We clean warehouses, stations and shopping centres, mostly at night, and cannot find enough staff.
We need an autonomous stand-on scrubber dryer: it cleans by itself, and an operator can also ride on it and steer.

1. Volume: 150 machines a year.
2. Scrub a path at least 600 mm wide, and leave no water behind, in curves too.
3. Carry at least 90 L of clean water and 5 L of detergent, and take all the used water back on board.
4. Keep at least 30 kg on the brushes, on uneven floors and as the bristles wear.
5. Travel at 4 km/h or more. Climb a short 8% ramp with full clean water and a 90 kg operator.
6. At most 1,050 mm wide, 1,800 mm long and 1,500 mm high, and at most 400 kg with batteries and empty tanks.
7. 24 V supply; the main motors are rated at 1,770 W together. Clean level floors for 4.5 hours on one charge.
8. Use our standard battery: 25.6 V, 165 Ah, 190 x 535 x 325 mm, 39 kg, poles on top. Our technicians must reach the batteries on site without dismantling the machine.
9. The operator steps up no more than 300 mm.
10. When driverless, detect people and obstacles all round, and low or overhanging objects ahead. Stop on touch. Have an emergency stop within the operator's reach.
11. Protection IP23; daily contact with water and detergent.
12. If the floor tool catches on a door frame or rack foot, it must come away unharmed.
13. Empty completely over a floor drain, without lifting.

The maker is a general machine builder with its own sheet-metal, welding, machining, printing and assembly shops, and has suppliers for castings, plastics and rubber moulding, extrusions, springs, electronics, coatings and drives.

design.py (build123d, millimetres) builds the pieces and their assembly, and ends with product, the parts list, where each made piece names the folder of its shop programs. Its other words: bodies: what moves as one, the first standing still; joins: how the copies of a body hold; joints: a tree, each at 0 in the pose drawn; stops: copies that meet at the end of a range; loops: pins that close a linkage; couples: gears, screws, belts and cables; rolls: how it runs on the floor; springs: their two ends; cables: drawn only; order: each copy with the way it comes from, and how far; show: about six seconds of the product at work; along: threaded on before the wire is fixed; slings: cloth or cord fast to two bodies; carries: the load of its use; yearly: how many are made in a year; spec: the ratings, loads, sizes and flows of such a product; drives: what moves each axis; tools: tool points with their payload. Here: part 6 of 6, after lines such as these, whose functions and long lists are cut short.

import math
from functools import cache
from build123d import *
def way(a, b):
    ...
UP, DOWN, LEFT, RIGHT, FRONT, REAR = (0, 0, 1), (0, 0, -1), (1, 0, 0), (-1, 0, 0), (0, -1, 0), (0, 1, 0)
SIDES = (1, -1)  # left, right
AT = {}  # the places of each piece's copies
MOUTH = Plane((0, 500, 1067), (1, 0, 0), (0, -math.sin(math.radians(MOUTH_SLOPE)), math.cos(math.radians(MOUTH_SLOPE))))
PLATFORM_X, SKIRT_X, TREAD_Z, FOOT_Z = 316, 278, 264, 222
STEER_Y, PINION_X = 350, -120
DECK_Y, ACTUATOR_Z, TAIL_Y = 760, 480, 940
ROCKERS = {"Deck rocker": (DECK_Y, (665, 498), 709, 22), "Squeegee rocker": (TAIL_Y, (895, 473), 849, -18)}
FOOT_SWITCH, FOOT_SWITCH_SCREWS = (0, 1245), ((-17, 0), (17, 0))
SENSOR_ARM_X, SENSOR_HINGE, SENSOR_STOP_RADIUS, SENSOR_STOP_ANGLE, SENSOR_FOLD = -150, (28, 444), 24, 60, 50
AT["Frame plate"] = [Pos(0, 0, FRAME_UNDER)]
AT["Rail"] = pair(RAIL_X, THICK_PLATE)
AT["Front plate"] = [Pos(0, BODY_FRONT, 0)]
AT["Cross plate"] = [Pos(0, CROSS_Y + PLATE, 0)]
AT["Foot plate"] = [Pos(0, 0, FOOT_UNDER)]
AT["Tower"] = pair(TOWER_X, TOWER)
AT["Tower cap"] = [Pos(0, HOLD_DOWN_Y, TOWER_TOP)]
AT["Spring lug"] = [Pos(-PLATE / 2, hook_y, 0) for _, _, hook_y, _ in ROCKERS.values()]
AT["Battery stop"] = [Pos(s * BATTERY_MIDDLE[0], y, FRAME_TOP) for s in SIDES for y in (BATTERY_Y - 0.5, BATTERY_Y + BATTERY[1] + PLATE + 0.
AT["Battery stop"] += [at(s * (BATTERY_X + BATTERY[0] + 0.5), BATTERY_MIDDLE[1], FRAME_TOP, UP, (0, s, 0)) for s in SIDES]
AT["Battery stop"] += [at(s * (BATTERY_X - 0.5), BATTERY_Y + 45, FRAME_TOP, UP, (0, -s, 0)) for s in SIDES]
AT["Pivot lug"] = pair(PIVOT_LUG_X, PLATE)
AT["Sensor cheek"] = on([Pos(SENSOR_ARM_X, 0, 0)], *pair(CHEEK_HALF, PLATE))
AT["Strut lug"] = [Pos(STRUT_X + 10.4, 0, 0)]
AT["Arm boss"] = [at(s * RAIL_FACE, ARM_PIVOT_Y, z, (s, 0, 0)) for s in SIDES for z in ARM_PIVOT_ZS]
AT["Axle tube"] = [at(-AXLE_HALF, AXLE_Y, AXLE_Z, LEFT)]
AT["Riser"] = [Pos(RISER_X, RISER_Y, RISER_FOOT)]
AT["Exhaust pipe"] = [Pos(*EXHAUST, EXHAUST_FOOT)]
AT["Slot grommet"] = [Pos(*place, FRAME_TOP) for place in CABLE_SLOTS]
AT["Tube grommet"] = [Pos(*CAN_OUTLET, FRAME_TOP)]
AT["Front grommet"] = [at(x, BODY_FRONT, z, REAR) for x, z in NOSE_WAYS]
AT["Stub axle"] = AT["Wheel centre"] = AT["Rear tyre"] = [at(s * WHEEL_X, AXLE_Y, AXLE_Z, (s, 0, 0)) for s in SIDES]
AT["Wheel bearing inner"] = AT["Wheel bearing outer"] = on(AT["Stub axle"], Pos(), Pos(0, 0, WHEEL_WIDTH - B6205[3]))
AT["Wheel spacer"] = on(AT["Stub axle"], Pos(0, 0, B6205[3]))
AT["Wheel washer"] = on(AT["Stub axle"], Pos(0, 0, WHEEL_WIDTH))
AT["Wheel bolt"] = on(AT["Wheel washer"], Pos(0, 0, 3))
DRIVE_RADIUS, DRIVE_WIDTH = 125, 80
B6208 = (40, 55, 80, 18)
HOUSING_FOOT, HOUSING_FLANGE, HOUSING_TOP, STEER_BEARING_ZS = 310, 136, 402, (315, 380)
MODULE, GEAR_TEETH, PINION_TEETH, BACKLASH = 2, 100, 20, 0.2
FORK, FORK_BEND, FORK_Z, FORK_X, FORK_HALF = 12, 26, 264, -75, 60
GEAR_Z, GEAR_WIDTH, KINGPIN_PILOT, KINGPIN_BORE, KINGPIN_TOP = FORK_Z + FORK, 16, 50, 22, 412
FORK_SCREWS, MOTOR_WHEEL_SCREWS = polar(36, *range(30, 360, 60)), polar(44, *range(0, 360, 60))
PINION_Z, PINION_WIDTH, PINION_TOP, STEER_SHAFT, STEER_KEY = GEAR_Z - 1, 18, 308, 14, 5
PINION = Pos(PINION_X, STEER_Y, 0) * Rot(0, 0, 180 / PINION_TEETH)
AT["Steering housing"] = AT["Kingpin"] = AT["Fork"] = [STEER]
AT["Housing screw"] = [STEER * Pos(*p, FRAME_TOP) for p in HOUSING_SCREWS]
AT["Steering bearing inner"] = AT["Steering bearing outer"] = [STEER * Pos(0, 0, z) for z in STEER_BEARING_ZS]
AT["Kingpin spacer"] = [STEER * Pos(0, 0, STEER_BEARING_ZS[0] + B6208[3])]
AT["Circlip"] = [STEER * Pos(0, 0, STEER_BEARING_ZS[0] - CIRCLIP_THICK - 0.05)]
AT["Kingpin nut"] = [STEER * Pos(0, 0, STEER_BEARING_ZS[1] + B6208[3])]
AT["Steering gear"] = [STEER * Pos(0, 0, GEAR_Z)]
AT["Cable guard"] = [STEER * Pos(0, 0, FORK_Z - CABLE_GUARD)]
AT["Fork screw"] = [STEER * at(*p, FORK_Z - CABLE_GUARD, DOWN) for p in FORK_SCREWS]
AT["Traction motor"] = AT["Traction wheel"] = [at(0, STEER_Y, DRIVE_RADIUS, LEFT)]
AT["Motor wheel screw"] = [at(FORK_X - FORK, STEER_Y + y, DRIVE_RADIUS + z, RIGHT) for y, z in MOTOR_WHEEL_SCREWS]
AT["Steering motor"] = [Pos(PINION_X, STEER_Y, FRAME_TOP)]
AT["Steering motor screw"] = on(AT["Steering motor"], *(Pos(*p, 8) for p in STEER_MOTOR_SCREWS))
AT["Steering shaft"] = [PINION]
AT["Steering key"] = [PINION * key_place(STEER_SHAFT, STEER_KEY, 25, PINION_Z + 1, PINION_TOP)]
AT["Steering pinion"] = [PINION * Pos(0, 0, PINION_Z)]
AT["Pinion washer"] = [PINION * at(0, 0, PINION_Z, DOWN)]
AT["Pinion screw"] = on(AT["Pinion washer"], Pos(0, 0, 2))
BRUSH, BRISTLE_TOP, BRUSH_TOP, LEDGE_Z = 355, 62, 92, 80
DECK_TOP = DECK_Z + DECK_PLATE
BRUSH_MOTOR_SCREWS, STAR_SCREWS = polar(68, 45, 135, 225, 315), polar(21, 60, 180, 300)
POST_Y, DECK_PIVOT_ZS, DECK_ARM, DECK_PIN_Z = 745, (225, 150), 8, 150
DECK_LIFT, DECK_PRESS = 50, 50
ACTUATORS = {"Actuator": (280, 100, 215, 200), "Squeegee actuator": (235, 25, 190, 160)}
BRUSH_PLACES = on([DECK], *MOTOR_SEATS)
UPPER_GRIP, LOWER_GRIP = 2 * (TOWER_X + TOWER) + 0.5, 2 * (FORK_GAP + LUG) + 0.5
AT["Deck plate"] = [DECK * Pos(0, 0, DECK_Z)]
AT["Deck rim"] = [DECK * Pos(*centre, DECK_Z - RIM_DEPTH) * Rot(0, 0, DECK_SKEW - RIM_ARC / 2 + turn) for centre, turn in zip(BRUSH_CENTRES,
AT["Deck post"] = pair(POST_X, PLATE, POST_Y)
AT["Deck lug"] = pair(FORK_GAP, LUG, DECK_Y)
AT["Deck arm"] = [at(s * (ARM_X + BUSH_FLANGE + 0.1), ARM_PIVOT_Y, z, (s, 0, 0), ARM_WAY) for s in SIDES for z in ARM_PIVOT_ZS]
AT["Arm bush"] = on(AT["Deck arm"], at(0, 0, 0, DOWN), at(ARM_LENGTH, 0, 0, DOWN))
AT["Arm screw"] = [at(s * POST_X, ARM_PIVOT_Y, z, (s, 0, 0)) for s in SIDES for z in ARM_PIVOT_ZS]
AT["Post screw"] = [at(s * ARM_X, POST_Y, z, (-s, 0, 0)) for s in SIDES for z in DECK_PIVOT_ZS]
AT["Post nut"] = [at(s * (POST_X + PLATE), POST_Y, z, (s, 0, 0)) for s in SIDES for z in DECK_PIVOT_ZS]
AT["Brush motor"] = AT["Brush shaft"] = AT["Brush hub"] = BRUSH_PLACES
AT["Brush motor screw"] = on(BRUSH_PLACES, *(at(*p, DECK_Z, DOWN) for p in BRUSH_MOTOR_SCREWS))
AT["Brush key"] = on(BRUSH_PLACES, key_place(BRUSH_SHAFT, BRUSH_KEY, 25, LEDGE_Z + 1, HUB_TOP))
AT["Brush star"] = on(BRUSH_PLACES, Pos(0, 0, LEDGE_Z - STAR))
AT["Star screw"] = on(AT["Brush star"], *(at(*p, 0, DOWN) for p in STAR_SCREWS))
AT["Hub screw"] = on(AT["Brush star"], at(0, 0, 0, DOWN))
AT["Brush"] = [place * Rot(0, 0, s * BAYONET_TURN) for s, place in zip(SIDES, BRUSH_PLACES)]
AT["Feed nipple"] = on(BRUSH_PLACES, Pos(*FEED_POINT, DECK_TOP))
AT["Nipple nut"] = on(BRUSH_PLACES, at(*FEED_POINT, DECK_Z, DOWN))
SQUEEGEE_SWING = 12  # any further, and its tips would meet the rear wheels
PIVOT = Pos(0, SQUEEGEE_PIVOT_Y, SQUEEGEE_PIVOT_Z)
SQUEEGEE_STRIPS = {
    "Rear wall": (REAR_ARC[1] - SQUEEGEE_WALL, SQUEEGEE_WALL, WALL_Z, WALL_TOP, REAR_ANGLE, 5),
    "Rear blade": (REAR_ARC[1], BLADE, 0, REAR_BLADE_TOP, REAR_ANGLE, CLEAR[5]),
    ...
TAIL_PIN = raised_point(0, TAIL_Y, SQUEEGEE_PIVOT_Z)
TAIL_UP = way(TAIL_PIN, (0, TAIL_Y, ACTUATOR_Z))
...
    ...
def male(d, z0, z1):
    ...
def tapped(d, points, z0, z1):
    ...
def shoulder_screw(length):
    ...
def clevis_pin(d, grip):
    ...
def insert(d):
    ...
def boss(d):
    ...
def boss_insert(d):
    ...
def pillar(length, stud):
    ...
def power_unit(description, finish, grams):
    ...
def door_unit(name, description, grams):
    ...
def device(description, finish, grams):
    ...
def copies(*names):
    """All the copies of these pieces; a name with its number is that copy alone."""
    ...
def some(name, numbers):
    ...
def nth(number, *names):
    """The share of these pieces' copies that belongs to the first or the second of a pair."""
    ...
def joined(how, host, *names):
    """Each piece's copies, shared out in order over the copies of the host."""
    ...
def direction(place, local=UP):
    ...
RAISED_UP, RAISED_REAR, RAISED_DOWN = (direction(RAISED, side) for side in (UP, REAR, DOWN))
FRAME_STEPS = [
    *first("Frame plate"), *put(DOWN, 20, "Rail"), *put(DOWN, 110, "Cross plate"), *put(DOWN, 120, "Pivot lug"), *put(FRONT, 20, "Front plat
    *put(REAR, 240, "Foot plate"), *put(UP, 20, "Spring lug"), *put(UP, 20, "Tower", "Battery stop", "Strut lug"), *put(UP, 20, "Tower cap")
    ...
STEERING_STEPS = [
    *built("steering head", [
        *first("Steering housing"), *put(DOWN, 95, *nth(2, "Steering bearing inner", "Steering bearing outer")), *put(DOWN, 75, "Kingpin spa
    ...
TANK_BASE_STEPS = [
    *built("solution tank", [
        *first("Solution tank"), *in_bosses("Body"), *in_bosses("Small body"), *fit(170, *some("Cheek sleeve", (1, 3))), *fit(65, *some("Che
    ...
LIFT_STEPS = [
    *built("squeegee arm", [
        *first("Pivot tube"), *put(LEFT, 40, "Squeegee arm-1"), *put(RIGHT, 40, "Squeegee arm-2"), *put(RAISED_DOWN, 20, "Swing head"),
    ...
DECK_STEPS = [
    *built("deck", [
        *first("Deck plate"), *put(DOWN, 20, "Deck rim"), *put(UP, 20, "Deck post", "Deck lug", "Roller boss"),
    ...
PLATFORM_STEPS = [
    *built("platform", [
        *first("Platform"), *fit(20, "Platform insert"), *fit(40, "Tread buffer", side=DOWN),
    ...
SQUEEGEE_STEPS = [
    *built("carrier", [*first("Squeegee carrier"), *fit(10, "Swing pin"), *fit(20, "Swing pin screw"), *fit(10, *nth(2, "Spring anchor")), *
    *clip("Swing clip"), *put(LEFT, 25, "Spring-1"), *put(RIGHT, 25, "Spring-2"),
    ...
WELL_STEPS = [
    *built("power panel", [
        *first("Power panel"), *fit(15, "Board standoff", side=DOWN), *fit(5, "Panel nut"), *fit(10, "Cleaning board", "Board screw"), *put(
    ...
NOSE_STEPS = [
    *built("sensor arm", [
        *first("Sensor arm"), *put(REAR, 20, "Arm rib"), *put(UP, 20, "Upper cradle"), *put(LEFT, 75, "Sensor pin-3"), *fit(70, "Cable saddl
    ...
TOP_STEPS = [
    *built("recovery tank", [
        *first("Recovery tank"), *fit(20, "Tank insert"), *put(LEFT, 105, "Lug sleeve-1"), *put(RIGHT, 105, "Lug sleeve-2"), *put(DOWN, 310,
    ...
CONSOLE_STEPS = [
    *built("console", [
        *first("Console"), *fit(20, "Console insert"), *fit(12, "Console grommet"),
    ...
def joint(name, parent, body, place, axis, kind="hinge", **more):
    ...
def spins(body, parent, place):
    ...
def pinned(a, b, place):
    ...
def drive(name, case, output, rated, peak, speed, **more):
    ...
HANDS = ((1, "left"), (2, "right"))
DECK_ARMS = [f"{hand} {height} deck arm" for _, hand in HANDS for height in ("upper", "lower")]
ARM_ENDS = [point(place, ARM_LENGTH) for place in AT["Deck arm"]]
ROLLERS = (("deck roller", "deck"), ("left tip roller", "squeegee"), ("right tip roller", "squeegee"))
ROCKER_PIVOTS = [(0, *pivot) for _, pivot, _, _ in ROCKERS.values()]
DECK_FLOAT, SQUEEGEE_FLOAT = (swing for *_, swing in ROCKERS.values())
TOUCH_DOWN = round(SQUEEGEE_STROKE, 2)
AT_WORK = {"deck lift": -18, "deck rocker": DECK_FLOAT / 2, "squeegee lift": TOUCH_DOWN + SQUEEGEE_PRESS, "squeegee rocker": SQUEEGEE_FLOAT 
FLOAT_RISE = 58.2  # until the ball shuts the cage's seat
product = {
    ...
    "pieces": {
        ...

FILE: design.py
        "Arm boss": made("arm_boss", STEEL, BLACK),
        "Axle tube": made("axle_tube", STEEL, BLACK),
        "Stub axle": made("stub_axle", STRONG_STEEL, BLACK),
        "Riser": made("riser", STAINLESS, BLACK),
        "Exhaust pipe": made("exhaust_pipe", STAINLESS, BLACK),
        "Slot grommet": bought("oval grommet 110 x 36 for 8 plate", RUBBER, "rubber EPDM", 18),
        "Tube grommet": bought("grommet 32 for 8 plate", RUBBER, "rubber EPDM", 5),
        "Front grommet": bought("grommet 32 for 6 plate", RUBBER, "rubber EPDM", 5),
        "Wheel centre": bought(REAR_WHEEL, "#2b2b2d plastic", "PA6", 480),
        "Rear tyre": bought(REAR_WHEEL, "#8b8c8e rubber", "rubber", 950),
        "Wheel bearing inner": standard("BEARING 6205"),
        "Wheel bearing outer": standard("BEARING 6205"),
        "Wheel spacer": made("wheel_spacer", STEEL, ZINC),
        "Wheel washer": bought("washer 8.4 x 30 x 3", ZINC, STEEL, 15),
        "Wheel bolt": standard("ISO4017 M8x20"),
        "Steering housing": made("steering_housing", ALUMINIUM, "aluminium"),
        "Housing screw": standard("ISO4762 M8x20"),
        "Steering bearing inner": bought(STEER_BEARING, "steel", BEARING_STEEL, 130),
        "Steering bearing outer": bought(STEER_BEARING, "steel", BEARING_STEEL, 240),
        "Circlip": bought("circlip DIN 472 80 x 2.5", "blackened steel", "spring steel", 22, flexible=True),
        "Kingpin": made("kingpin", STRONG_STEEL, ZINC, threads=[male(40, STEER_BEARING_ZS[1] + B6208[3], KINGPIN_TOP)]),
        "Kingpin spacer": made("kingpin_spacer", STEEL, ZINC),
        "Kingpin nut": bought("self-locking bearing nut GUK M40 x 1.5", ZINC, STEEL, 100, threads=tapped(40, [(0, 0)], 0, 11)),
        "Steering gear": made("steering_gear", "steel C45", "blackened steel"),
        "Fork": made("fork", STRONG_STEEL, BLACK),
        "Cable guard": made("cable_guard", STAINLESS, "stainless steel"),
        "Fork screw": standard("ISO4762 M8x40"),
        "Traction motor": bought(MOTOR_WHEEL, "#2a2a2c paint", STEEL, 14500, threads=tapped(8, MOTOR_WHEEL_SCREWS, FORK_X, FORK_X + 18)),
        "Traction wheel": bought(MOTOR_WHEEL, "#4c4d4f rubber", "cast iron", 6500),
        "Motor wheel screw": standard("ISO4762 M8x25"),
        "Steering motor": bought(STEER_MOTOR, "#2a2a2c paint", ALUMINIUM, 3500),
        "Steering shaft": bought(STEER_MOTOR, "steel", "steel C45", 180, threads=tapped(5, [(0, 0)], PINION_Z + 1, PINION_Z + 13.5)),
        "Steering motor screw": standard("ISO4762 M6x16"),
        "Steering key": bought("parallel key DIN 6885 A 5 x 5 x 25", "steel", "steel C45", 5),
        "Steering pinion": made("steering_pinion", "steel C45", "blackened steel"),
        "Pinion washer": bought("washer 5.3 x 20 x 2", ZINC, STEEL, 5),
        "Pinion screw": standard("ISO4762 M5x12"),
        "Deck plate": made("deck_plate", STEEL, GRAPHITE),
        "Deck rim": made("deck_rim", STEEL, GRAPHITE),
        "Deck post": made("deck_post", STEEL, GRAPHITE),
        "Deck lug": made("deck_lug", STEEL, GRAPHITE),
        "Deck arm": made("deck_arm", STEEL, BLACK),
        "Arm bush": bought(SMALL_BUSH, BUSH_GREY, "PA6", 1),
        "Arm screw": shoulder_screw(10),
        "Post screw": shoulder_screw(10),
        "Post nut": standard("ISO4032 M8"),
        "Brush motor": bought(BRUSH_MOTOR, "#d9d9d6 paint", ALUMINIUM, 8100, threads=tapped(8, BRUSH_MOTOR_SCREWS, DECK_TOP, DECK_TOP + 18)),
        "Brush shaft": bought(BRUSH_MOTOR, "steel", "steel C45", 390, threads=tapped(8, [(0, 0)], LEDGE_Z + 1, LEDGE_Z + 21)),
        "Brush motor screw": standard("ISO4762 M8x20"),
        "Brush key": bought("parallel key DIN 6885 A 6 x 6 x 25", "steel", "steel C45", 7),
        "Brush hub": made("brush_hub", ALUMINIUM, "aluminium"),
        "Brush star": made("brush_star", STAINLESS, "stainless steel"),
        "Star screw": standard("ISO4762 M5x12"),
        "Hub screw": standard("ISO4762 M8x20"),
        "Brush": bought("disc brush 355 with twist lock, polypropylene bristles", "#ecebe8 plastic", "PP", 2300),
        "Feed nipple": bought("hose nipple M10 x 8", "brass", BRASS, 17, threads=[male(10, 0, -12)]),
        "Nipple nut": standard("ISO4035 M10"),
        "Actuator": bought(ACTUATOR, "#2a2a2c paint", ALUMINIUM, 1150),
        "Actuator rod": bought(ACTUATOR, "stainless steel", STAINLESS, 300),
        "Squeegee actuator": bought(SQUEEGEE_ACTUATOR, "#2a2a2c paint", ALUMINIUM, 1080),
        "Squeegee actuator rod": bought(SQUEEGEE_ACTUATOR, "stainless steel", STAINLESS, 250),
        "Actuator pin": clevis_pin(10, UPPER_GRIP),
        "Actuator clip": standard("DIN6799 8"),
        "Deck rocker": made("deck_rocker", STEEL, BLACK),
        "Squeegee rocker": made("squeegee_rocker", STEEL, BLACK),
        "Rocker boss": made("rocker_boss", STEEL, BLACK),
        "Rocker bush": bought(SMALL_BUSH, BUSH_GREY, "PA6", 1),
        "Rocker pin": clevis_pin(10, UPPER_GRIP),
        "Rocker clip": standard("DIN6799 8"),
        "Load spring": made("load_spring", STAINLESS, "stainless steel"),
        "Rod pin": clevis_pin(10, LOWER_GRIP),
        "Rod clip": standard("DIN6799 8"),
        "Roller boss": made("roller_boss", STEEL, BLACK),
        "Tip boss": made("tip_boss", STAINLESS, BLACK),
        "Guard roller": made("guard_roller", ACETAL, "#8f9496 plastic"),
        "Roller screw": shoulder_screw(30),
        "Roller cap": bought("cap for a 16 head", BLACK_PLASTIC, "LDPE", 2),
        "Squeegee top": made("squeegee_top", STAINLESS, BLACK),
        "Rear wall": made("rear_wall", STAINLESS, BLACK),
        "Front wall": made("front_wall", STAINLESS, BLACK),
        "Rear blade": made("rear_blade", "rubber NR", AMBER),
        "Front blade": made("front_blade", "rubber NR", AMBER),
        "Rear strap": made("rear_strap", STAINLESS, BLACK),
        "Front strap": made("front_strap", STAINLESS, BLACK),
        "Rear blade screw": standard("ISO7380 M5x12"),
        "Front blade screw": standard("ISO7380 M5x12"),
        "Castor arm": made("castor_arm", STAINLESS, BLACK),
        "Castor": made("castor", ACETAL, "#8f9496 plastic"),
        "Castor screw": shoulder_screw(30),
        "Castor nut": standard("ISO4032 M8"),
        "Squeegee carrier": made("squeegee_carrier", STEEL, BLACK),
        "Jack screw": standard("ISO4026 M6x20"),
        "Jack nut": standard("ISO4032 M6"),
        "Knob": bought("star knob M8 x 18", BLACK_PLASTIC, "PA6", 33, threads=[male(8, 0, -18)]),
        "Swing pin": made("swing_pin", STAINLESS, "stainless steel"),
        "Swing pin screw": standard("ISO4762 M8x16"),
        "Swing clip": standard("DIN6799 12"),
        "Squeegee arm": made("squeegee_arm", STEEL, BLACK),
        "Swing head": made("swing_head", STEEL, BLACK),
        "Swing boss": made("swing_boss", STEEL, BLACK),
        "Swing bush": bought(LARGE_BUSH, BUSH_GREY, "PA6", 2),
        "Swing stop": made("swing_stop", STEEL, BLACK),
        "Pivot tube": made("pivot_tube", STEEL, BLACK),
        "Pivot bush": bought("flanged polyurethane bush 16 x 26 x 17, 60 Shore A", "#c8a23a plastic", "TPU", 7),
        "Pivot pin": clevis_pin(16, PIVOT_GRIP),
        "Pivot clip": standard("DIN6799 12"),
        "Spring anchor": bought("spring anchor M6 x 42", "stainless steel", STAINLESS, 10, threads=[male(6, 0, -6)]),
        "Spring": made("spring", STAINLESS, "stainless steel"),
        "Arm spring": made("arm_spring", STAINLESS, "stainless steel"),
        "Squeegee elbow": bought("snap-in hose elbow 40 for an 8 wall", BLACK_PLASTIC, "PP", 90),
        "Battery": bought("LiFePO4 battery 25.6 V 165 Ah with management, protection and thermistor", "#26282a plastic", "ABS", 39000),
        "Hold-down": made("hold_down", STEEL, BLACK),
        "Battery pad": bought("self-adhesive foam pad 100 x 50 x 10", "#303030 foam", "foam", 7),
        "Hold-down screw": standard("ISO4762 M8x16"),
        "Shelf pillar": pillar(SHELF_PILLAR, 8),
        "Shelf": made("shelf", STEEL, BLACK),
        "Shelf screw": standard("ISO4762 M6x14"),
        "Duct pillar": pillar(DUCT_PILLAR, 14),
        "Pillar nut": standard("ISO7040 M6"),
        "Suction gasket": made("suction_gasket", "foam", "#303030 foam"),
        "Suction motor": bought("three-stage bypass suction motor 24 V 570 W, 160 mbar", ZINC, STEEL, 2900),
        "Silencer": bought("open-cell silencer sleeve 145 x 164 x 25", "#303030 foam", "foam", 5),
        "Exhaust shroud": made("exhaust_shroud", "ASA", "#c9c9c6 plastic"),
        "Suction duct": made("suction_duct", "ASA", "#c9c9c6 plastic"),
        "Relief valve": bought("vacuum relief valve, opens at 70 mbar, 21 bore", BLACK_PLASTIC, "ABS", 45),
        "Duct washer": standard("ISO7089 M6"),
        "Duct screw": standard("ISO4762 M6x16"),
        "Detergent can": bought("detergent can 7 L with cap and coupling", "#e8e6dc plastic", "HDPE", 450),
        "Strainer": bought("in-line water strainer with shut-off cock and drain plug, 9 barbs", BLACK_PLASTIC, "PP", 90),
        "Water valve": bought("solenoid water valve 24 V 8 W", BLACK_PLASTIC, "PA6", 160),
        "Water pump": bought("diaphragm water pump 24 V 24 W, 3 L/min", BLACK_PLASTIC, "PP", 520),
        "Mixing block": bought("mixing block with check valve, two outlets", BLACK_PLASTIC, "PP", 60),
        "Dosing pump": bought("peristaltic dosing pump 24 V 5 W", BLACK_PLASTIC, "PP", 230),
        "Sump valve": bought("motorised ball valve DN 22, 24 V 5 W, normally shut", BLACK_PLASTIC, "PP", 320),
        "Water unit screw": standard("ISO4762 M5x10"),
        "Tank outlet": bought("spin-weld tank elbow, 9 barb", BLACK_PLASTIC, "HDPE", 12),
        "Low level switch": bought("spin-weld reed float switch 24 V, stem 60", BLACK_PLASTIC, "HDPE", 18),
        "Riser seal": bought("closed-cell EPDM foam end seal for 40 tube, 64 long", "#202020 foam", "foam", 12),
        "Power panel": made("power_panel", SHEET_ALUMINIUM, "aluminium"),
        "Power panel screw": standard("ISO4762 M6x14"),
        "Battery plug": power_unit("two-pole battery plug and socket 175 A", "#b8261c plastic", 260),
        "Main fuse": power_unit("fuse 150 A in its holder", BLACK_PLASTIC, 130),
        "Contactor": power_unit("main contactor 24 V 200 A with mirror contact and precharge, coil 8 W", BLACK_PLASTIC, 480),
        "Fuse box": power_unit("two-pole distribution box with eight branch fuses", BLACK_PLASTIC, 420),
        "Traction driver": power_unit("traction driver 24 V 90 A peak, with brake output, encoder and throttle inputs, safe torque off and CAN", "#2f3a45 plastic", 750),
        "DC converter": power_unit("DC converter 24 V to 12 V 150 W", "aluminium", 380),
        "Brush driver": power_unit("three-channel motor driver 24 V 3 x 40 A with CAN", "#2f3a45 plastic", 700),
        "Steering driver": power_unit("servo driver 24 V 20 A peak with encoder input, safe torque off and CAN", "#2f3a45 plastic", 330),
        "Safety relay": power_unit("configurable two-channel safety relay 24 V 4 W, with speed and direction monitor", "#e0b21a plastic", 380),
        "Panel nut": standard("CLINCH M4"),
        "Power unit screw": standard("ISO4762 M4x12"),
        "Board standoff": standard("STANDOFF M3x10"),
        "Board screw": standard("ISO7045 M3x6"),
        "Cleaning board": made("cleaning_board", "FR4", "#1f6b3a plastic"),
        "Solution tank": made("solution_tank", "HDPE", GREY),
        "Body insert": boss_insert(8),
        "Body boss": boss(8),
        "Small body insert": boss_insert(6),
        "Small body boss": boss(6),
        "Body bolt": standard("ISO4762 M8x20"),
        "Cheek sleeve": made("cheek_sleeve", "HDPE", GREY),
        "Tank buffer": bought("rubber buffer 30 x 4 with M6 stud", RUBBER, "rubber NR", 8, threads=[male(6, 0, -10)]),
        "Filler cap": bought("snap-in filler cap 80, vented", BLACK_PLASTIC, "LDPE", 95),
        "Recovery tank": made("recovery_tank", "HDPE", BLUE),
        "Tank insert": insert(6),
        "Strut insert": boss_insert(6),
        "Strut boss": boss(6),
        "Lug sleeve": made("lug_sleeve", "HDPE", BLUE),

        "Hinge pin": clevis_pin(16, HINGE_GRIP),
        "Hinge clip": standard("DIN6799 12"),
        "Hinge cap": bought("cap for a 21 head", BLACK_PLASTIC, "LDPE", 3),
        "Standpipe": made("standpipe", "HDPE", BLACK_PLASTIC),
        "Drain spigot": made("drain_spigot", "HDPE", BLACK_PLASTIC),
        "Sump spigot": made("sump_spigot", "HDPE", BLACK_PLASTIC),
        "Full level switch": bought("spin-weld reed float switch 24 V, stem 290", BLACK_PLASTIC, "HDPE", 40),
        "Drain hose": bought("wire-wound hose 38 x 48, 0.6 m", HOSE_GREY, "TPU", 285, flexible=True),
        "Hose clamp": bought("worm-drive hose clamp 40 to 60", "stainless steel", STAINLESS, 20),
        "Drain plug": bought("end cap for 48 hose", "#b9bbbd plastic", "TPE", 25),
        "Hose clip": bought("push-in hose clip 48 for a 5 wall", BLACK_PLASTIC, "PA6", 5),
        "Drain clip": bought("push-in open hose clip 48 for a 6 wall", BLACK_PLASTIC, "PA6", 5),
        "Strut bracket": made("strut_bracket", STEEL, BLACK),
        "Strut bracket screw": bought("cap screw ISO 4762 M6 x 14 with locking patch", "blackened steel", "alloy steel 42CrMo4", 6, threads=[male(6, 0, -14)]),
        "Strut tube": bought(STRUT, BLACK, STEEL, 190),
        "Strut rod": bought(STRUT, "chrome", "steel C45", 110),
        "Strut screw": shoulder_screw(10),
        "Strut nut": standard("ISO4032 M8"),
        "Strut pin": clevis_pin(10, STRUT_GRIP),
        "Strut clip": standard("DIN6799 8"),
        "Mouth seal": bought("foam edge seal for a 6 wall, joined into a ring", "#202020 foam", "foam", 45),
        "Lid": made("lid", "HDPE", SLATE),
        "Lid insert": insert(6),
        "Fixed leaf": bought(LID_HINGE, "stainless steel", STAINLESS, 50),
        "Lid leaf": bought(LID_HINGE, "stainless steel", STAINLESS, 45),
        "Fixed leaf screw": standard("ISO7380 M6x12"),
        "Lid leaf screw": standard("ISO7380 M6x12"),
        "Float cage": bought(FLOAT, "#e8e6dc plastic", "PP", 150),
        "Float ball": bought(FLOAT, "#e8e6dc plastic", "PP", 18),
        "Lid elbow": bought("snap-in hose elbow 40 for a 5 wall", BLACK_PLASTIC, "PP", 90),
        "Hose cuff": bought("hose cuff 38 for 48 hose", "#c4c4c2 plastic", "TPE", 30),
        "Suction hose": bought("wire-wound hose 40 x 48, 0.95 m", HOSE_GREY, "TPU", 450, flexible=True),
        "Console": made("console", "HDPE", SLATE),
        "Console insert": insert(6),
        "Console foot plate": made("console_foot_plate", STEEL, ZINC),
        "Console bolt": standard("ISO4017 M8x20"),
        "Console grommet": bought("oval grommet 110 x 36 for a 5 wall", RUBBER, "rubber EPDM", 17),
        "Wheel neck": made("wheel_neck", ALUMINIUM, "aluminium"),
        "Neck bush": bought(LARGE_BUSH, BUSH_GREY, "PA6", 2),
        "Neck screw": standard("ISO4762 M6x25"),
        "Friction washer": bought("self-adhesive felt washer 26 x 42 x 4", "#8a8780 felt", "felt", 1),
        "Wheel stop": standard("ISO2338 6x20"),
        "Wheel shaft": made("wheel_shaft", STAINLESS, "stainless steel"),
        "Shaft clip": standard("DIN6799 12"),
        "Magnet": bought("ring magnet 12 x 18 x 4, magnetised across", "steel", STEEL, 4),
        "Angle sensor": bought("two-channel hollow Hall angle sensor 5 V, 360 degrees", BLACK_PLASTIC, "PA6", 45),
        "Angle sensor screw": standard("ISO4762 M4x20"),
        "Wheel hub": made("wheel_hub", ALUMINIUM, "aluminium"),
        "Wheel hub screw": standard("ISO4762 M5x35"),
        "Hand wheel": made("hand_wheel", "ASA", "#161616 plastic"),
        "Thumb button": bought("sealed proportional Hall push button 5 V, sprung, two channels, for a 12 hole", BLACK_PLASTIC, "PA6", 6),
        "Wheel plate": made("wheel_plate", SHEET_ALUMINIUM, "aluminium"),
        "Hand wheel screw": standard("ISO7380 M5x30"),
        "Screen plate": made("screen_plate", SHEET_ALUMINIUM, GRAPHITE),
        "Screen gasket": bought("self-adhesive closed-cell foam tape 6 x 3, joined into a ring", "#202020 foam", "foam", 2),
        "Screen case": bought(TOUCHSCREEN, "#e9e9e7 plastic", "ABS", 420, threads=tapped(4, SCREEN_SCREWS, 0, 7)),
        "Screen glass": bought(TOUCHSCREEN, "#101316 plastic", "glass", 85),
        "Screen screw": standard("ISO7380 M4x8"),
        "Screen plate screw": standard("ISO7380 M6x12"),
        "Console door": made("console_door", SHEET_ALUMINIUM, GRAPHITE),
        "Door screw": standard("ISO7380 M6x12"),
        "Computer": door_unit("Computer", "fanless navigation computer 12 V 40 W with inertial sensor, CAN and radio", 1500),
        "Ethernet switch": door_unit("Ethernet switch", "five-port Ethernet switch 12 V 4 W that powers the lidars", 350),
        "Door unit screw": standard("ISO7380 M4x10"),
        "Charge socket": bought("round charging inlet 24 V 80 A with a pilot contact and a sprung cap, M40", BLACK_PLASTIC, "PA6-GF30", 150, threads=[male(CHARGE_THREAD, 0, -17)]),
        "Socket nut": bought("panel nut M40 x 1.5", BLACK_PLASTIC, "PA6", 7, threads=tapped(CHARGE_THREAD, [(0, 0)], 0, 7)),
        "Beacon": device("LED beacon 24 V 2 W, amber", "#e0560e plastic", 70),
        "Stop button": device("emergency stop button, twist release, two break contacts", "#c0281e plastic", 65),
        "Key switch": device("key switch 24 V 10 A: off, on, and a sprung reset", BLACK_PLASTIC, 70),
        "Selector": device("selector switch, manual or automatic", BLACK_PLASTIC, 45),
        "Device nut": bought("panel nut M22 x 1.5", BLACK_PLASTIC, "PA6", 3, threads=tapped(22, [(0, 0)], 0, 6)),
        "Nose": made("nose", "HDPE", GREY),
        "Nose insert": boss_insert(8),
        "Nose boss": boss(8),
        "Small nose insert": insert(6),
        "Nose bolt": standard("ISO4762 M8x20"),
        "Chin spacer": bought("spacer sleeve 8.4 x 16 x 45", ZINC, STEEL, 51),
        "Chin bolt": standard("ISO7380 M8x60"),
        "Front rail": made("front_rail", EXTRUSION, "aluminium"),
        "Side rail": made("side_rail", EXTRUSION, "aluminium"),
        "Rail screw": standard("ISO7380 M6x12"),
        "Lead bush": bought("snap bush for a 6.6 hole", BLACK_PLASTIC, "PA6", 1),
        "Front edge": bought("safety edge 30 x 24 with contact strip, 0.47 m", RUBBER, "rubber EPDM", 280),
        "Side edge": bought("safety edge 30 x 24 with contact strip, 0.42 m", RUBBER, "rubber EPDM", 250),
        "Sonar": bought("ultrasonic sensor 24 V 0.5 W, RS-485", BLACK_PLASTIC, "ABS", 20),
        "Sonar screw": standard("TAPPING 2.9x9.5"),
        "Sensor arm": made("sensor_arm", STEEL, GRAPHITE),
        "Arm rib": made("arm_rib", STEEL, GRAPHITE),
        "Cable saddle": bought("stand-off clamp for a 6 cable, 52 high, with two M4 inserts", BLACK_PLASTIC, "PA6", 9, threads=tapped(4, SADDLE_SCREWS, 0, SADDLE_BASE)),
        "Sensor arm screw": standard("ISO7380 M4x10"),
        "Upper cradle": made("upper_cradle", STEEL, BLACK),
        "Lower cradle": made("lower_cradle", STEEL, BLACK),
        "Cradle back": made("cradle_back", STEEL, BLACK),
        "Cradle screw": standard("ISO4762 M6x12"),
        "Cradle roller": made("cradle_roller", ACETAL, BLACK_PLASTIC),
        "Cradle pin": clevis_pin(10, CRADLE_GRIP),
        "Cradle clip": standard("DIN6799 8"),
        "Sensor hinge pin": clevis_pin(10, SENSOR_GRIP),
        "Sensor hinge clip": standard("DIN6799 8"),
        "Sensor pin": standard("ISO2338 6x70"),
        "Sensor hood": made("sensor_hood", "ASA", "#4a4a4c plastic"),
        "Hood screw": standard("TAPPING 2.9x9.5"),
        "Lidar case": bought(LIDAR_3D, "#3a3a3c paint", ALUMINIUM, 550, threads=tapped(4, LIDAR_SCREWS, 0, 8)),
        "Lidar window": bought(LIDAR_3D, "#1d7a4c plastic", "glass", 50),
        "Lidar screw": standard("ISO4762 M4x10"),
        "Front pod": made("front_pod", "ASA", POD_GREY),
        "Front pod washer": standard("ISO7089 M6"),
        "Front pod screw": standard("ISO7380 M6x14"),
        "Rear pod": made("rear_pod", "ASA", POD_GREY),
        "Rear pod washer": standard("ISO7089 M6"),
        "Rear pod screw": standard("ISO7380 M6x14"),
        "Scanner": bought(LIDAR_2D, "#2a1414 plastic", "PC", 210),
        "Scanner cap": bought(LIDAR_2D, "#e2541a plastic", "PC", 40),
        "Scanner screw": standard("TAPPING 4.2x13"),
        "Scanner guard": made("scanner_guard", STEEL, BLACK),
        "Guard band": made("guard_band", STEEL, BLACK),
        "Guard screw": standard("TAPPING 4.2x13"),
        "Platform": made("platform", "HDPE", "#98999a plastic"),
        "Platform insert": insert(6),
        "Platform screw": standard("ISO4762 M6x16"),
        "Tread buffer": bought("rubber buffer 30 x 35, tapped M8", RUBBER, "rubber NR", 38, threads=tapped(8, [(0, 0)], 0, 10)),
        "Tread buffer screw": standard("ISO7380 M8x16"),
        "Platform spacer": made("platform_spacer", STEEL, ZINC),
        "Platform washer": bought(WIDE_WASHER, ZINC, STEEL, 6),
        "Platform bolt": standard("ISO4017 M8x80"),
        "Platform switch": bought("sealed presence pedal 24 V, sprung, 6 of travel, two contacts", BLACK_PLASTIC, ALUMINIUM, 190, threads=tapped(5, FOOT_SWITCH_SCREWS, 0, 12)),
        "Platform switch screw": standard("ISO4762 M5x16"),
    },
    "bodies": {
        "frame": copies("Frame plate"),
        "fork": copies("Kingpin", "Kingpin spacer", "Kingpin nut", "Steering bearing inner", "Steering gear", "Fork", "Cable guard", "Fork screw", "Traction motor", "Motor wheel screw"),
        "drive wheel": copies("Traction wheel"),
        "pinion": copies("Steering shaft", "Steering key", "Steering pinion", "Pinion washer", "Pinion screw"),
        **{f"{hand} wheel": nth(n, "Wheel centre", "Rear tyre", "Wheel bearing outer") for n, hand in HANDS},
        **{name: [f"Deck arm-{k}", *some("Arm bush", (2 * k - 1, 2 * k))] for k, name in enumerate(DECK_ARMS, 1)},
        "deck": copies("Deck plate", "Deck rim", "Deck post", "Deck lug", "Post screw", "Post nut", "Brush motor", "Brush motor screw", "Feed nipple", "Nipple nut", "Roller boss", "Roller screw-1", "Roller cap-1", "Rod pin-1", "Rod clip-1"),
        **{f"{hand} brush": nth(n, "Brush shaft", "Brush key", "Brush hub", "Brush star", "Star screw", "Hub screw", "Brush") for n, hand in HANDS},
        **{name.lower(): copies(name) + nth(n, "Rocker boss", "Rocker bush", "Actuator pin", "Actuator clip") for n, name in enumerate(ROCKERS, 1)},
        "deck actuator": ["Actuator-1"],
        "deck rod": ["Actuator rod-1"],
        "squeegee actuator": ["Squeegee actuator-1"],
        "squeegee rod": ["Squeegee actuator rod-1"],
        "squeegee arm": copies("Squeegee arm", "Pivot tube", "Pivot bush", "Swing head", "Swing boss", "Swing bush", "Swing stop", "Rod pin-2", "Rod clip-2", *nth(1, "Spring anchor")),
        "squeegee": [
            *copies("Squeegee top", *SQUEEGEE_STRIPS, "Rear blade screw", "Front blade screw", "Castor arm", "Castor screw", "Castor nut", "Squeegee elbow"),
            *copies("Squeegee carrier", "Jack screw", "Jack nut", "Knob", "Swing pin", "Swing pin screw", "Swing clip", *nth(2, "Spring anchor")),
            *copies("Tip boss"), *some("Roller screw", (2, 3)), *some("Roller cap", (2, 3)),
        ],
        **{name: [f"Guard roller-{k}"] for k, (name, _) in enumerate(ROLLERS, 1)},
        **{f"{hand} castor": [f"Castor-{n}"] for n, hand in HANDS},
        "tank": copies("Recovery tank", "Tank insert", "Lug sleeve", "Standpipe", "Drain spigot", "Sump spigot", "Full level switch", "Strut insert", "Strut boss", "Drain hose", "Hose clamp", "Suction hose", "Drain plug", "Drain clip", "Strut bracket", "Strut bracket screw", "Strut screw", "Strut nut", "Mouth seal", "Fixed leaf", "Fixed leaf screw"),
        "strut rod": copies("Strut rod"),
        "strut tube": copies("Strut tube"),
        "lid": copies("Lid", "Lid insert", "Lid leaf", "Lid leaf screw", "Float cage", "Lid elbow", "Hose cuff-1", "Hose clip"),
        "float": copies("Float ball"),
        "hand wheel": copies("Wheel shaft", "Shaft clip", "Magnet", "Wheel hub", "Wheel hub screw", "Wheel stop-3", "Hand wheel", "Thumb button", "Wheel plate", "Hand wheel screw"),
        "sensor arm": copies("Sensor arm", "Arm rib", "Cable saddle", "Sensor arm screw", "Upper cradle", "Cradle pin", "Cradle clip", "Sensor pin-3", *nth(1, "Sensor hood", "Hood screw", "Lidar case", "Lidar window", "Lidar screw")),
        "cradle roller": copies("Cradle roller"),
    },
    # Screws without a locking patch or lock nut that turn with a shaft, or sit in the steering, wheels or deck, go in with threadlocker.
    # All other machine screws up to 20 long that have no lock nut are bought with a locking patch
    "joins": [
        *joined("weld", "Frame plate", "Rail", "Front plate", "Cross plate", "Tower", "Spring lug", "Battery stop", "Pivot lug", "Strut lug", "Riser", "Exhaust pipe"),
        *joined("weld", "Foot plate", "Rail"), *joined("weld", "Cross plate", "Rail", "Pivot lug"), *joined("weld", "Tower cap", "Tower"),
        *joined("weld", "Front plate", "Sensor cheek"), *joined("weld", "Rail", "Arm boss"), *joined("weld", "Axle tube", "Rail", "Stub axle"),
        *joined("weld", "Deck plate", "Deck rim", "Deck post", "Deck lug", "Roller boss"), *joined("weld", "Deck rocker", "Rocker boss-1"), *joined("weld", "Squeegee rocker", "Rocker boss-2"),
        *joined("weld", "Squeegee top", "Rear wall", "Front wall", "Castor arm", "Tip boss"),
        *joined("weld", "Pivot tube", "Squeegee arm"), *joined("weld", "Swing head", "Squeegee arm", "Swing boss", "Swing stop"),
        *joined("weld", "Sensor arm", "Arm rib"), *joined("weld", "Upper cradle", "Arm rib", "Sensor arm"), *joined("weld", "Lower cradle", "Cradle back"), *joined("weld", "Scanner guard", "Guard band"),
        # Polyethylene to polyethylene: these are spun or hot-air welded into the tanks
        *joined("weld", "Solution tank", "Cheek sleeve", "Tank outlet", "Low level switch", "Body boss", "Small body boss"), *joined("weld", "Nose", "Nose boss"),
        *joined("weld", "Recovery tank", "Lug sleeve", "Standpipe", "Drain spigot", "Sump spigot", "Full level switch", "Strut boss"),
        *joined("press", "Recovery tank", "Tank insert"), *joined("press", "Lid", "Lid insert"),
        *joined("press", "Console", "Console insert"), *joined("press", "Nose", "Small nose insert"), *joined("press", "Platform", "Platform insert"),
        *joined("press", "Wheel centre", "Wheel bearing outer"), *joined("press", "Steering housing", "Steering bearing outer"), *joined("press", "Power panel", "Board standoff", "Panel nut"),
        *joined("press", "Deck arm", "Arm bush"), *joined("press", "Rocker boss", "Rocker bush"), *joined("press", "Swing boss", "Swing bush"), *joined("press", "Pivot tube", "Pivot bush"), *joined("press", "Wheel neck", "Neck bush"),
        # These pins go in with retaining compound, and each is borne by both plates of its pair
        *joined("press", "Sensor cheek-1", "Sensor pin-1", "Sensor pin-2"), *joined("press", "Arm rib-1", "Sensor pin-3"),
        *joined("press", "Wheel neck", "Wheel stop-1", "Wheel stop-2"), *joined("press", "Wheel hub", "Wheel stop-3"), *joined("glue", "Hand wheel", "Thumb button"),
        *joined("glue", "Wheel neck", "Friction washer"), *joined("glue", "Wheel shaft", "Magnet"), *joined("press", "Roller screw", "Roller cap"), *joined("press", "Hinge pin", "Hinge cap"),
        *joined("press", "Riser", "Riser seal"), *joined("press", "Suction motor", "Silencer"), *joined("glue", "Suction motor", "Suction gasket"),
        *joined("glue", "Suction duct", "Exhaust shroud", "Relief valve"),
        *joined("glue", "Hold-down", "Battery pad"), *joined("glue", "Screen plate", "Screen gasket"),
        *joined("press", "Drain hose", "Drain spigot", "Drain plug"), *joined("clamp", "Drain hose", "Hose clamp"),
        *joined("press", "Lid elbow", "Hose cuff-1"), *joined("press", "Suction duct", "Hose cuff-2"),
        *joined("snap", "Lid", "Hose clip"), *joined("snap", "Recovery tank", "Drain clip"), *joined("snap", "Solution tank", "Filler cap"),
        *joined("snap", "Front rail", "Lead bush-1"), *joined("snap", "Side rail-1", "Lead bush-2"), *joined("snap", "Side rail-2", "Lead bush-3"),
        *joined("snap", "Frame plate", "Slot grommet", "Tube grommet"), *joined("snap", "Front plate", "Front grommet"), *joined("snap", "Console", "Console grommet"), *joined("snap", "Recovery tank", "Mouth seal"),
        *joined("snap", "Steering housing", "Circlip"), *joined("snap", "Brush star", "Brush"), *joined("snap", "Squeegee top", "Squeegee elbow"), *joined("snap", "Lid", "Lid elbow", "Float cage"),
        *joined("snap", "Front rail", "Front edge"), *joined("snap", "Side rail", "Side edge"), *joined("rests", "Shelf", "Detergent can"),
    ],

    "joints": [
        joint("steering", "frame", "fork", (0, STEER_Y, FORK_Z), UP, range=[-90, 90]),
        joint("traction", "fork", "drive wheel", (0, STEER_Y, DRIVE_RADIUS), LEFT),
        spins("pinion", "frame", PINION),
        *(joint(f"{hand} wheel", "frame", f"{hand} wheel", point(AT["Wheel centre"][n - 1]), LEFT) for n, hand in HANDS),
        joint("deck rocker", "frame", "deck rocker", ROCKER_PIVOTS[0], LEFT, range=[0, DECK_FLOAT]),
        joint("deck actuator", "deck rocker", "deck actuator", point(AT["Actuator"][0]), LEFT),
        joint("deck lift", "deck actuator", "deck rod", point(AT["Actuator rod"][0]), UP, "slide", range=[-DECK_PRESS, DECK_LIFT], after={"deck rocker": 0}),
        *(joint(name, "frame", name, point(place), LEFT) for name, place in zip(DECK_ARMS, AT["Deck arm"])),
        joint("deck", DECK_ARMS[0], "deck", ARM_ENDS[0], LEFT),
        *(spins(f"{hand} brush", "deck", BRUSH_PLACES[n - 1]) for n, hand in HANDS),
        joint("squeegee rocker", "frame", "squeegee rocker", ROCKER_PIVOTS[1], LEFT, range=[SQUEEGEE_FLOAT, 0], after={"squeegee lift": TOUCH_DOWN}),
        joint("squeegee actuator", "squeegee rocker", "squeegee actuator", point(AT["Squeegee actuator"][0]), LEFT),
        joint("squeegee lift", "squeegee actuator", "squeegee rod", TAIL_PIN, TAIL_UP, "slide", range=[0, round(RAISED_LENGTH - ACTUATORS["Squeegee actuator"][0], 1)]),
        joint("squeegee arm", "frame", "squeegee arm", point(PIVOT), LEFT),
        joint("squeegee swing", "squeegee arm", "squeegee", point(AT["Swing pin"][0]), RAISED_UP, range=[-SQUEEGEE_SWING, SQUEEGEE_SWING]),
        *(spins(name, parent, place) for (name, parent), place in zip(ROLLERS, AT["Guard roller"])),
        *(spins(f"{hand} castor", "squeegee", AT["Castor"][n - 1]) for n, hand in HANDS),
        joint("sensor fold", "frame", "sensor arm", (SENSOR_ARM_X, *SENSOR_HINGE), LEFT, range=[0, SENSOR_FOLD]),
        spins("cradle roller", "sensor arm", AT["Cradle roller"][0]),
        joint("tank tilt", "frame", "tank", point(TANK_HINGE), LEFT, range=[0, TANK_TIP], after={"sensor fold": SENSOR_FOLD}, holds_by=copies("Strut rod", "Strut tube")),
        joint("strut swing", "frame", "strut rod", STRUT_EYES[0], LEFT),
        joint("strut stroke", "strut rod", "strut tube", STRUT_EYES[1], way(*STRUT_EYES), "slide"),
        joint("lid", "tank", "lid", (0, LID_HINGE_Y, LID_HINGE_Z), LEFT, range=[0, LID_OPEN], holds_by=nth(1, "Lid leaf", "Fixed leaf")),
        joint("float", "lid", "float", point(AT["Float ball"][0]), direction(MOUTH.location), "slide", range=[0, FLOAT_RISE], holds_by="load"),
        joint("hand wheel", "frame", "hand wheel", point(WHEEL), direction(WHEEL), range=[-WHEEL_LOCK, WHEEL_LOCK], holds_by=copies("Friction washer", "Wheel shaft")),
    ],
    "stops": [
        *({"joint": name.lower(), "at": angle, "between": [f"Actuator pin-{n}", "Tower-1"]} for n, (name, (*_, swing)) in enumerate(ROCKERS.items(), 1) for angle in (0, swing)),
        *({"joint": "squeegee swing", "at": s * SQUEEGEE_SWING, "between": copies("Squeegee carrier", "Swing stop")} for s in SIDES),
        *({"joint": "sensor fold", "at": angle, "between": ["Arm rib-1", "Sensor pin-1"]} for angle in (0, SENSOR_FOLD)),
        {"joint": "tank tilt", "at": 0, "between": ["Recovery tank-1", "Tank buffer-1"]},
        {"joint": "tank tilt", "at": TANK_TIP, "between": copies("Strut rod", "Strut tube")},
        {"joint": "lid", "at": 0, "between": copies("Lid", "Mouth seal")},
        {"joint": "lid", "at": LID_OPEN, "between": nth(1, "Lid leaf", "Fixed leaf")},
        *({"joint": "float", "at": rise, "between": copies("Float ball", "Float cage")} for rise in (0, FLOAT_RISE)),
        *({"joint": "hand wheel", "at": s * WHEEL_LOCK, "between": ["Wheel stop-3", f"Wheel stop-{n}"]} for n, s in enumerate(SIDES, 1)),
    ],
    "loops": [
        *(pinned(name, "deck", end) for name, end in zip(DECK_ARMS[1:], ARM_ENDS[1:])),
        pinned("deck rod", "deck", (0, DECK_Y, DECK_PIN_Z)),
        pinned("squeegee rod", "squeegee arm", TAIL_PIN),
        pinned("strut tube", "tank", STRUT_EYES[1]),
    ],
    "couples": [{"follows": "pinion", "drive": "steering", "ratio": -GEAR_TEETH / PINION_TEETH, "between": copies("Steering pinion", "Steering gear")}],
    "drives": [
        drive("traction", "Traction motor-1", "Traction wheel-1", 45, 140, 573, brake=True),
        drive("steering", "Steering motor-1", "Steering shaft-1", 43, 90, 90),
        drive("deck lift", "Actuator-1", "Actuator rod-1", 1500, 2000, 15),
        drive("squeegee lift", "Squeegee actuator-1", "Squeegee actuator rod-1", 1500, 2000, 15),
        *(drive(f"{hand} brush", f"Brush motor-{n}", f"Brush shaft-{n}", 18, 36, 960) for n, hand in HANDS),
    ],
    "rolls": {"along": list(FRONT), "wheels": [["traction", "Traction wheel-1"], *([f"{hand} wheel", f"Rear tyre-{n}"] for n, hand in HANDS)], "driven_by": "traction"},
    "springs": [
        *({"copy": f"Spring-{n}", "from": ["squeegee arm", list(head)], "to": ["squeegee", list(foot)]} for n, (head, foot) in enumerate(CENTRING_SPRINGS, 1)),
        *({"copy": f"Load spring-{n}", "from": ["frame", list(foot)], "to": [name.lower(), list(hook)]} for n, (name, (foot, hook)) in enumerate(zip(ROCKERS, LOAD_SPRINGS), 1)),
        {"copy": "Arm spring-1", "from": ["frame", list(ARM_SPRING[0])], "to": ["sensor arm", list(ARM_SPRING[1])]},
    ],
    "slings": [["Suction hose-1", "lid", "frame"]],
    # Supply: two 25.6 V 165 Ah batteries in parallel, 175 A plug, 150 A fuse, then the contactor and the fuse box; every lead behind that fuse alone is 25 mm2.
    # 24 V behind the contactor: traction driver 60 A (90 peak) and brush driver 80 A, each on two cores of 16 mm2; steering driver 20 A; the cleaning board's outputs 10 A.
    # 24 V ahead of it: the charge socket, 80 A on two cores of 16 mm2; and through the key switch, 10 A: safety relay, DC converter, and the board's logic, beacons and sonars.
    # 12 V 12 A from the DC converter: computer and, from that, touchscreen, Ethernet switch and the four lidars; 5 V from the computer for the angle sensor.
    # Traction motor 21 A, its brake 1 A and its encoder: traction driver, one hybrid cable down the hollow kingpin.
    # The rider holds a thumb button to drive, and the brake closes when it is let go: both go down the hollow wheel shaft to the traction driver's throttle input.
    # Steering motor 8 A and its encoder: steering driver. Brush motors 15 A each and suction motor 24 A: the three channels of the brush driver.
    # Both actuators 3 A, water pump, dosing pump, water valve, sump valve and beacons: outputs of the cleaning board, the small ones each behind a resettable fuse.
    # The board reads both actuators' potentiometers, on five-pole plugs, the two level switches and the sonars; the computer holds the set brush load by the brush motors' current.
    # The stop button, and the charge socket's pilot, stop the machine in two ways: the safety relay drops the contactor, whose mirror contact it watches,
    # and takes the torque off the traction and steering drivers, so that the brake closes. The key's sprung position resets it.
    # The safety edges and the planar lidars' fields have inputs of their own, and only take the torque off; while a front one is still tripped, the relay lets the machine creep backward.
    # The presence pedal goes to the safety relay too: pressed, it allows the thumb buttons; free, it allows driverless travel.
    # CAN runs from the computer through the three drivers to the cleaning board.
    "cables": POWER_CABLES + MOTOR_CABLES + CONTROL_CABLES + SENSOR_CABLES + TUBES,
    "order": FRAME_STEPS + STEERING_STEPS + TANK_BASE_STEPS + PLATFORM_STEPS + LIFT_STEPS + DECK_STEPS + SQUEEGEE_STEPS + WELL_STEPS + NOSE_STEPS + TOP_STEPS + CONSOLE_STEPS,
    "tools": [{"on": "Platform-1", "at": [0, 1330, TREAD_Z], "payload_kg": 90}, {"on": "Solution tank-1", "at": [0, 700, 520], "payload_kg": 107}],
    "carries": [{"on": ["Platform-1"], "newtons": 900}, {"on": ["Solution tank-1"], "newtons": 1050}, {"on": ["Recovery tank-1"], "newtons": 1040}],
    "spec": {"size": [922, 1634, 1350], "grams": 340000, "volts": 24, "watts": 1770, "ip": 23, "run_hours": 4.5},
    "show": [
        {"move": {"deck lift": DECK_LIFT, "deck rocker": 0, "steering": -30, "hand wheel": -50}, "seconds": 0.8},
        {"move": {"deck lift": 0, "deck rocker": 0, "steering": 0, "hand wheel": 0, "squeegee lift": TOUCH_DOWN, "squeegee rocker": 0}, "seconds": 1},
        {"move": AT_WORK, "seconds": 0.5},
        {"move": {"traction": 360, "left brush": -1440, "right brush": 1440}, "seconds": 2, "steady": True},
        {"move": {"steering": 72, "hand wheel": 120, "squeegee swing": -10, "left brush": -2160, "right brush": 2160}, "seconds": 1},
        {"move": {"steering": 0, "hand wheel": 0, "squeegee swing": 0, "deck rocker": 0, "deck lift": DECK_LIFT, "squeegee rocker": 0, "squeegee lift": 0}, "seconds": 1.2},
    ],
}
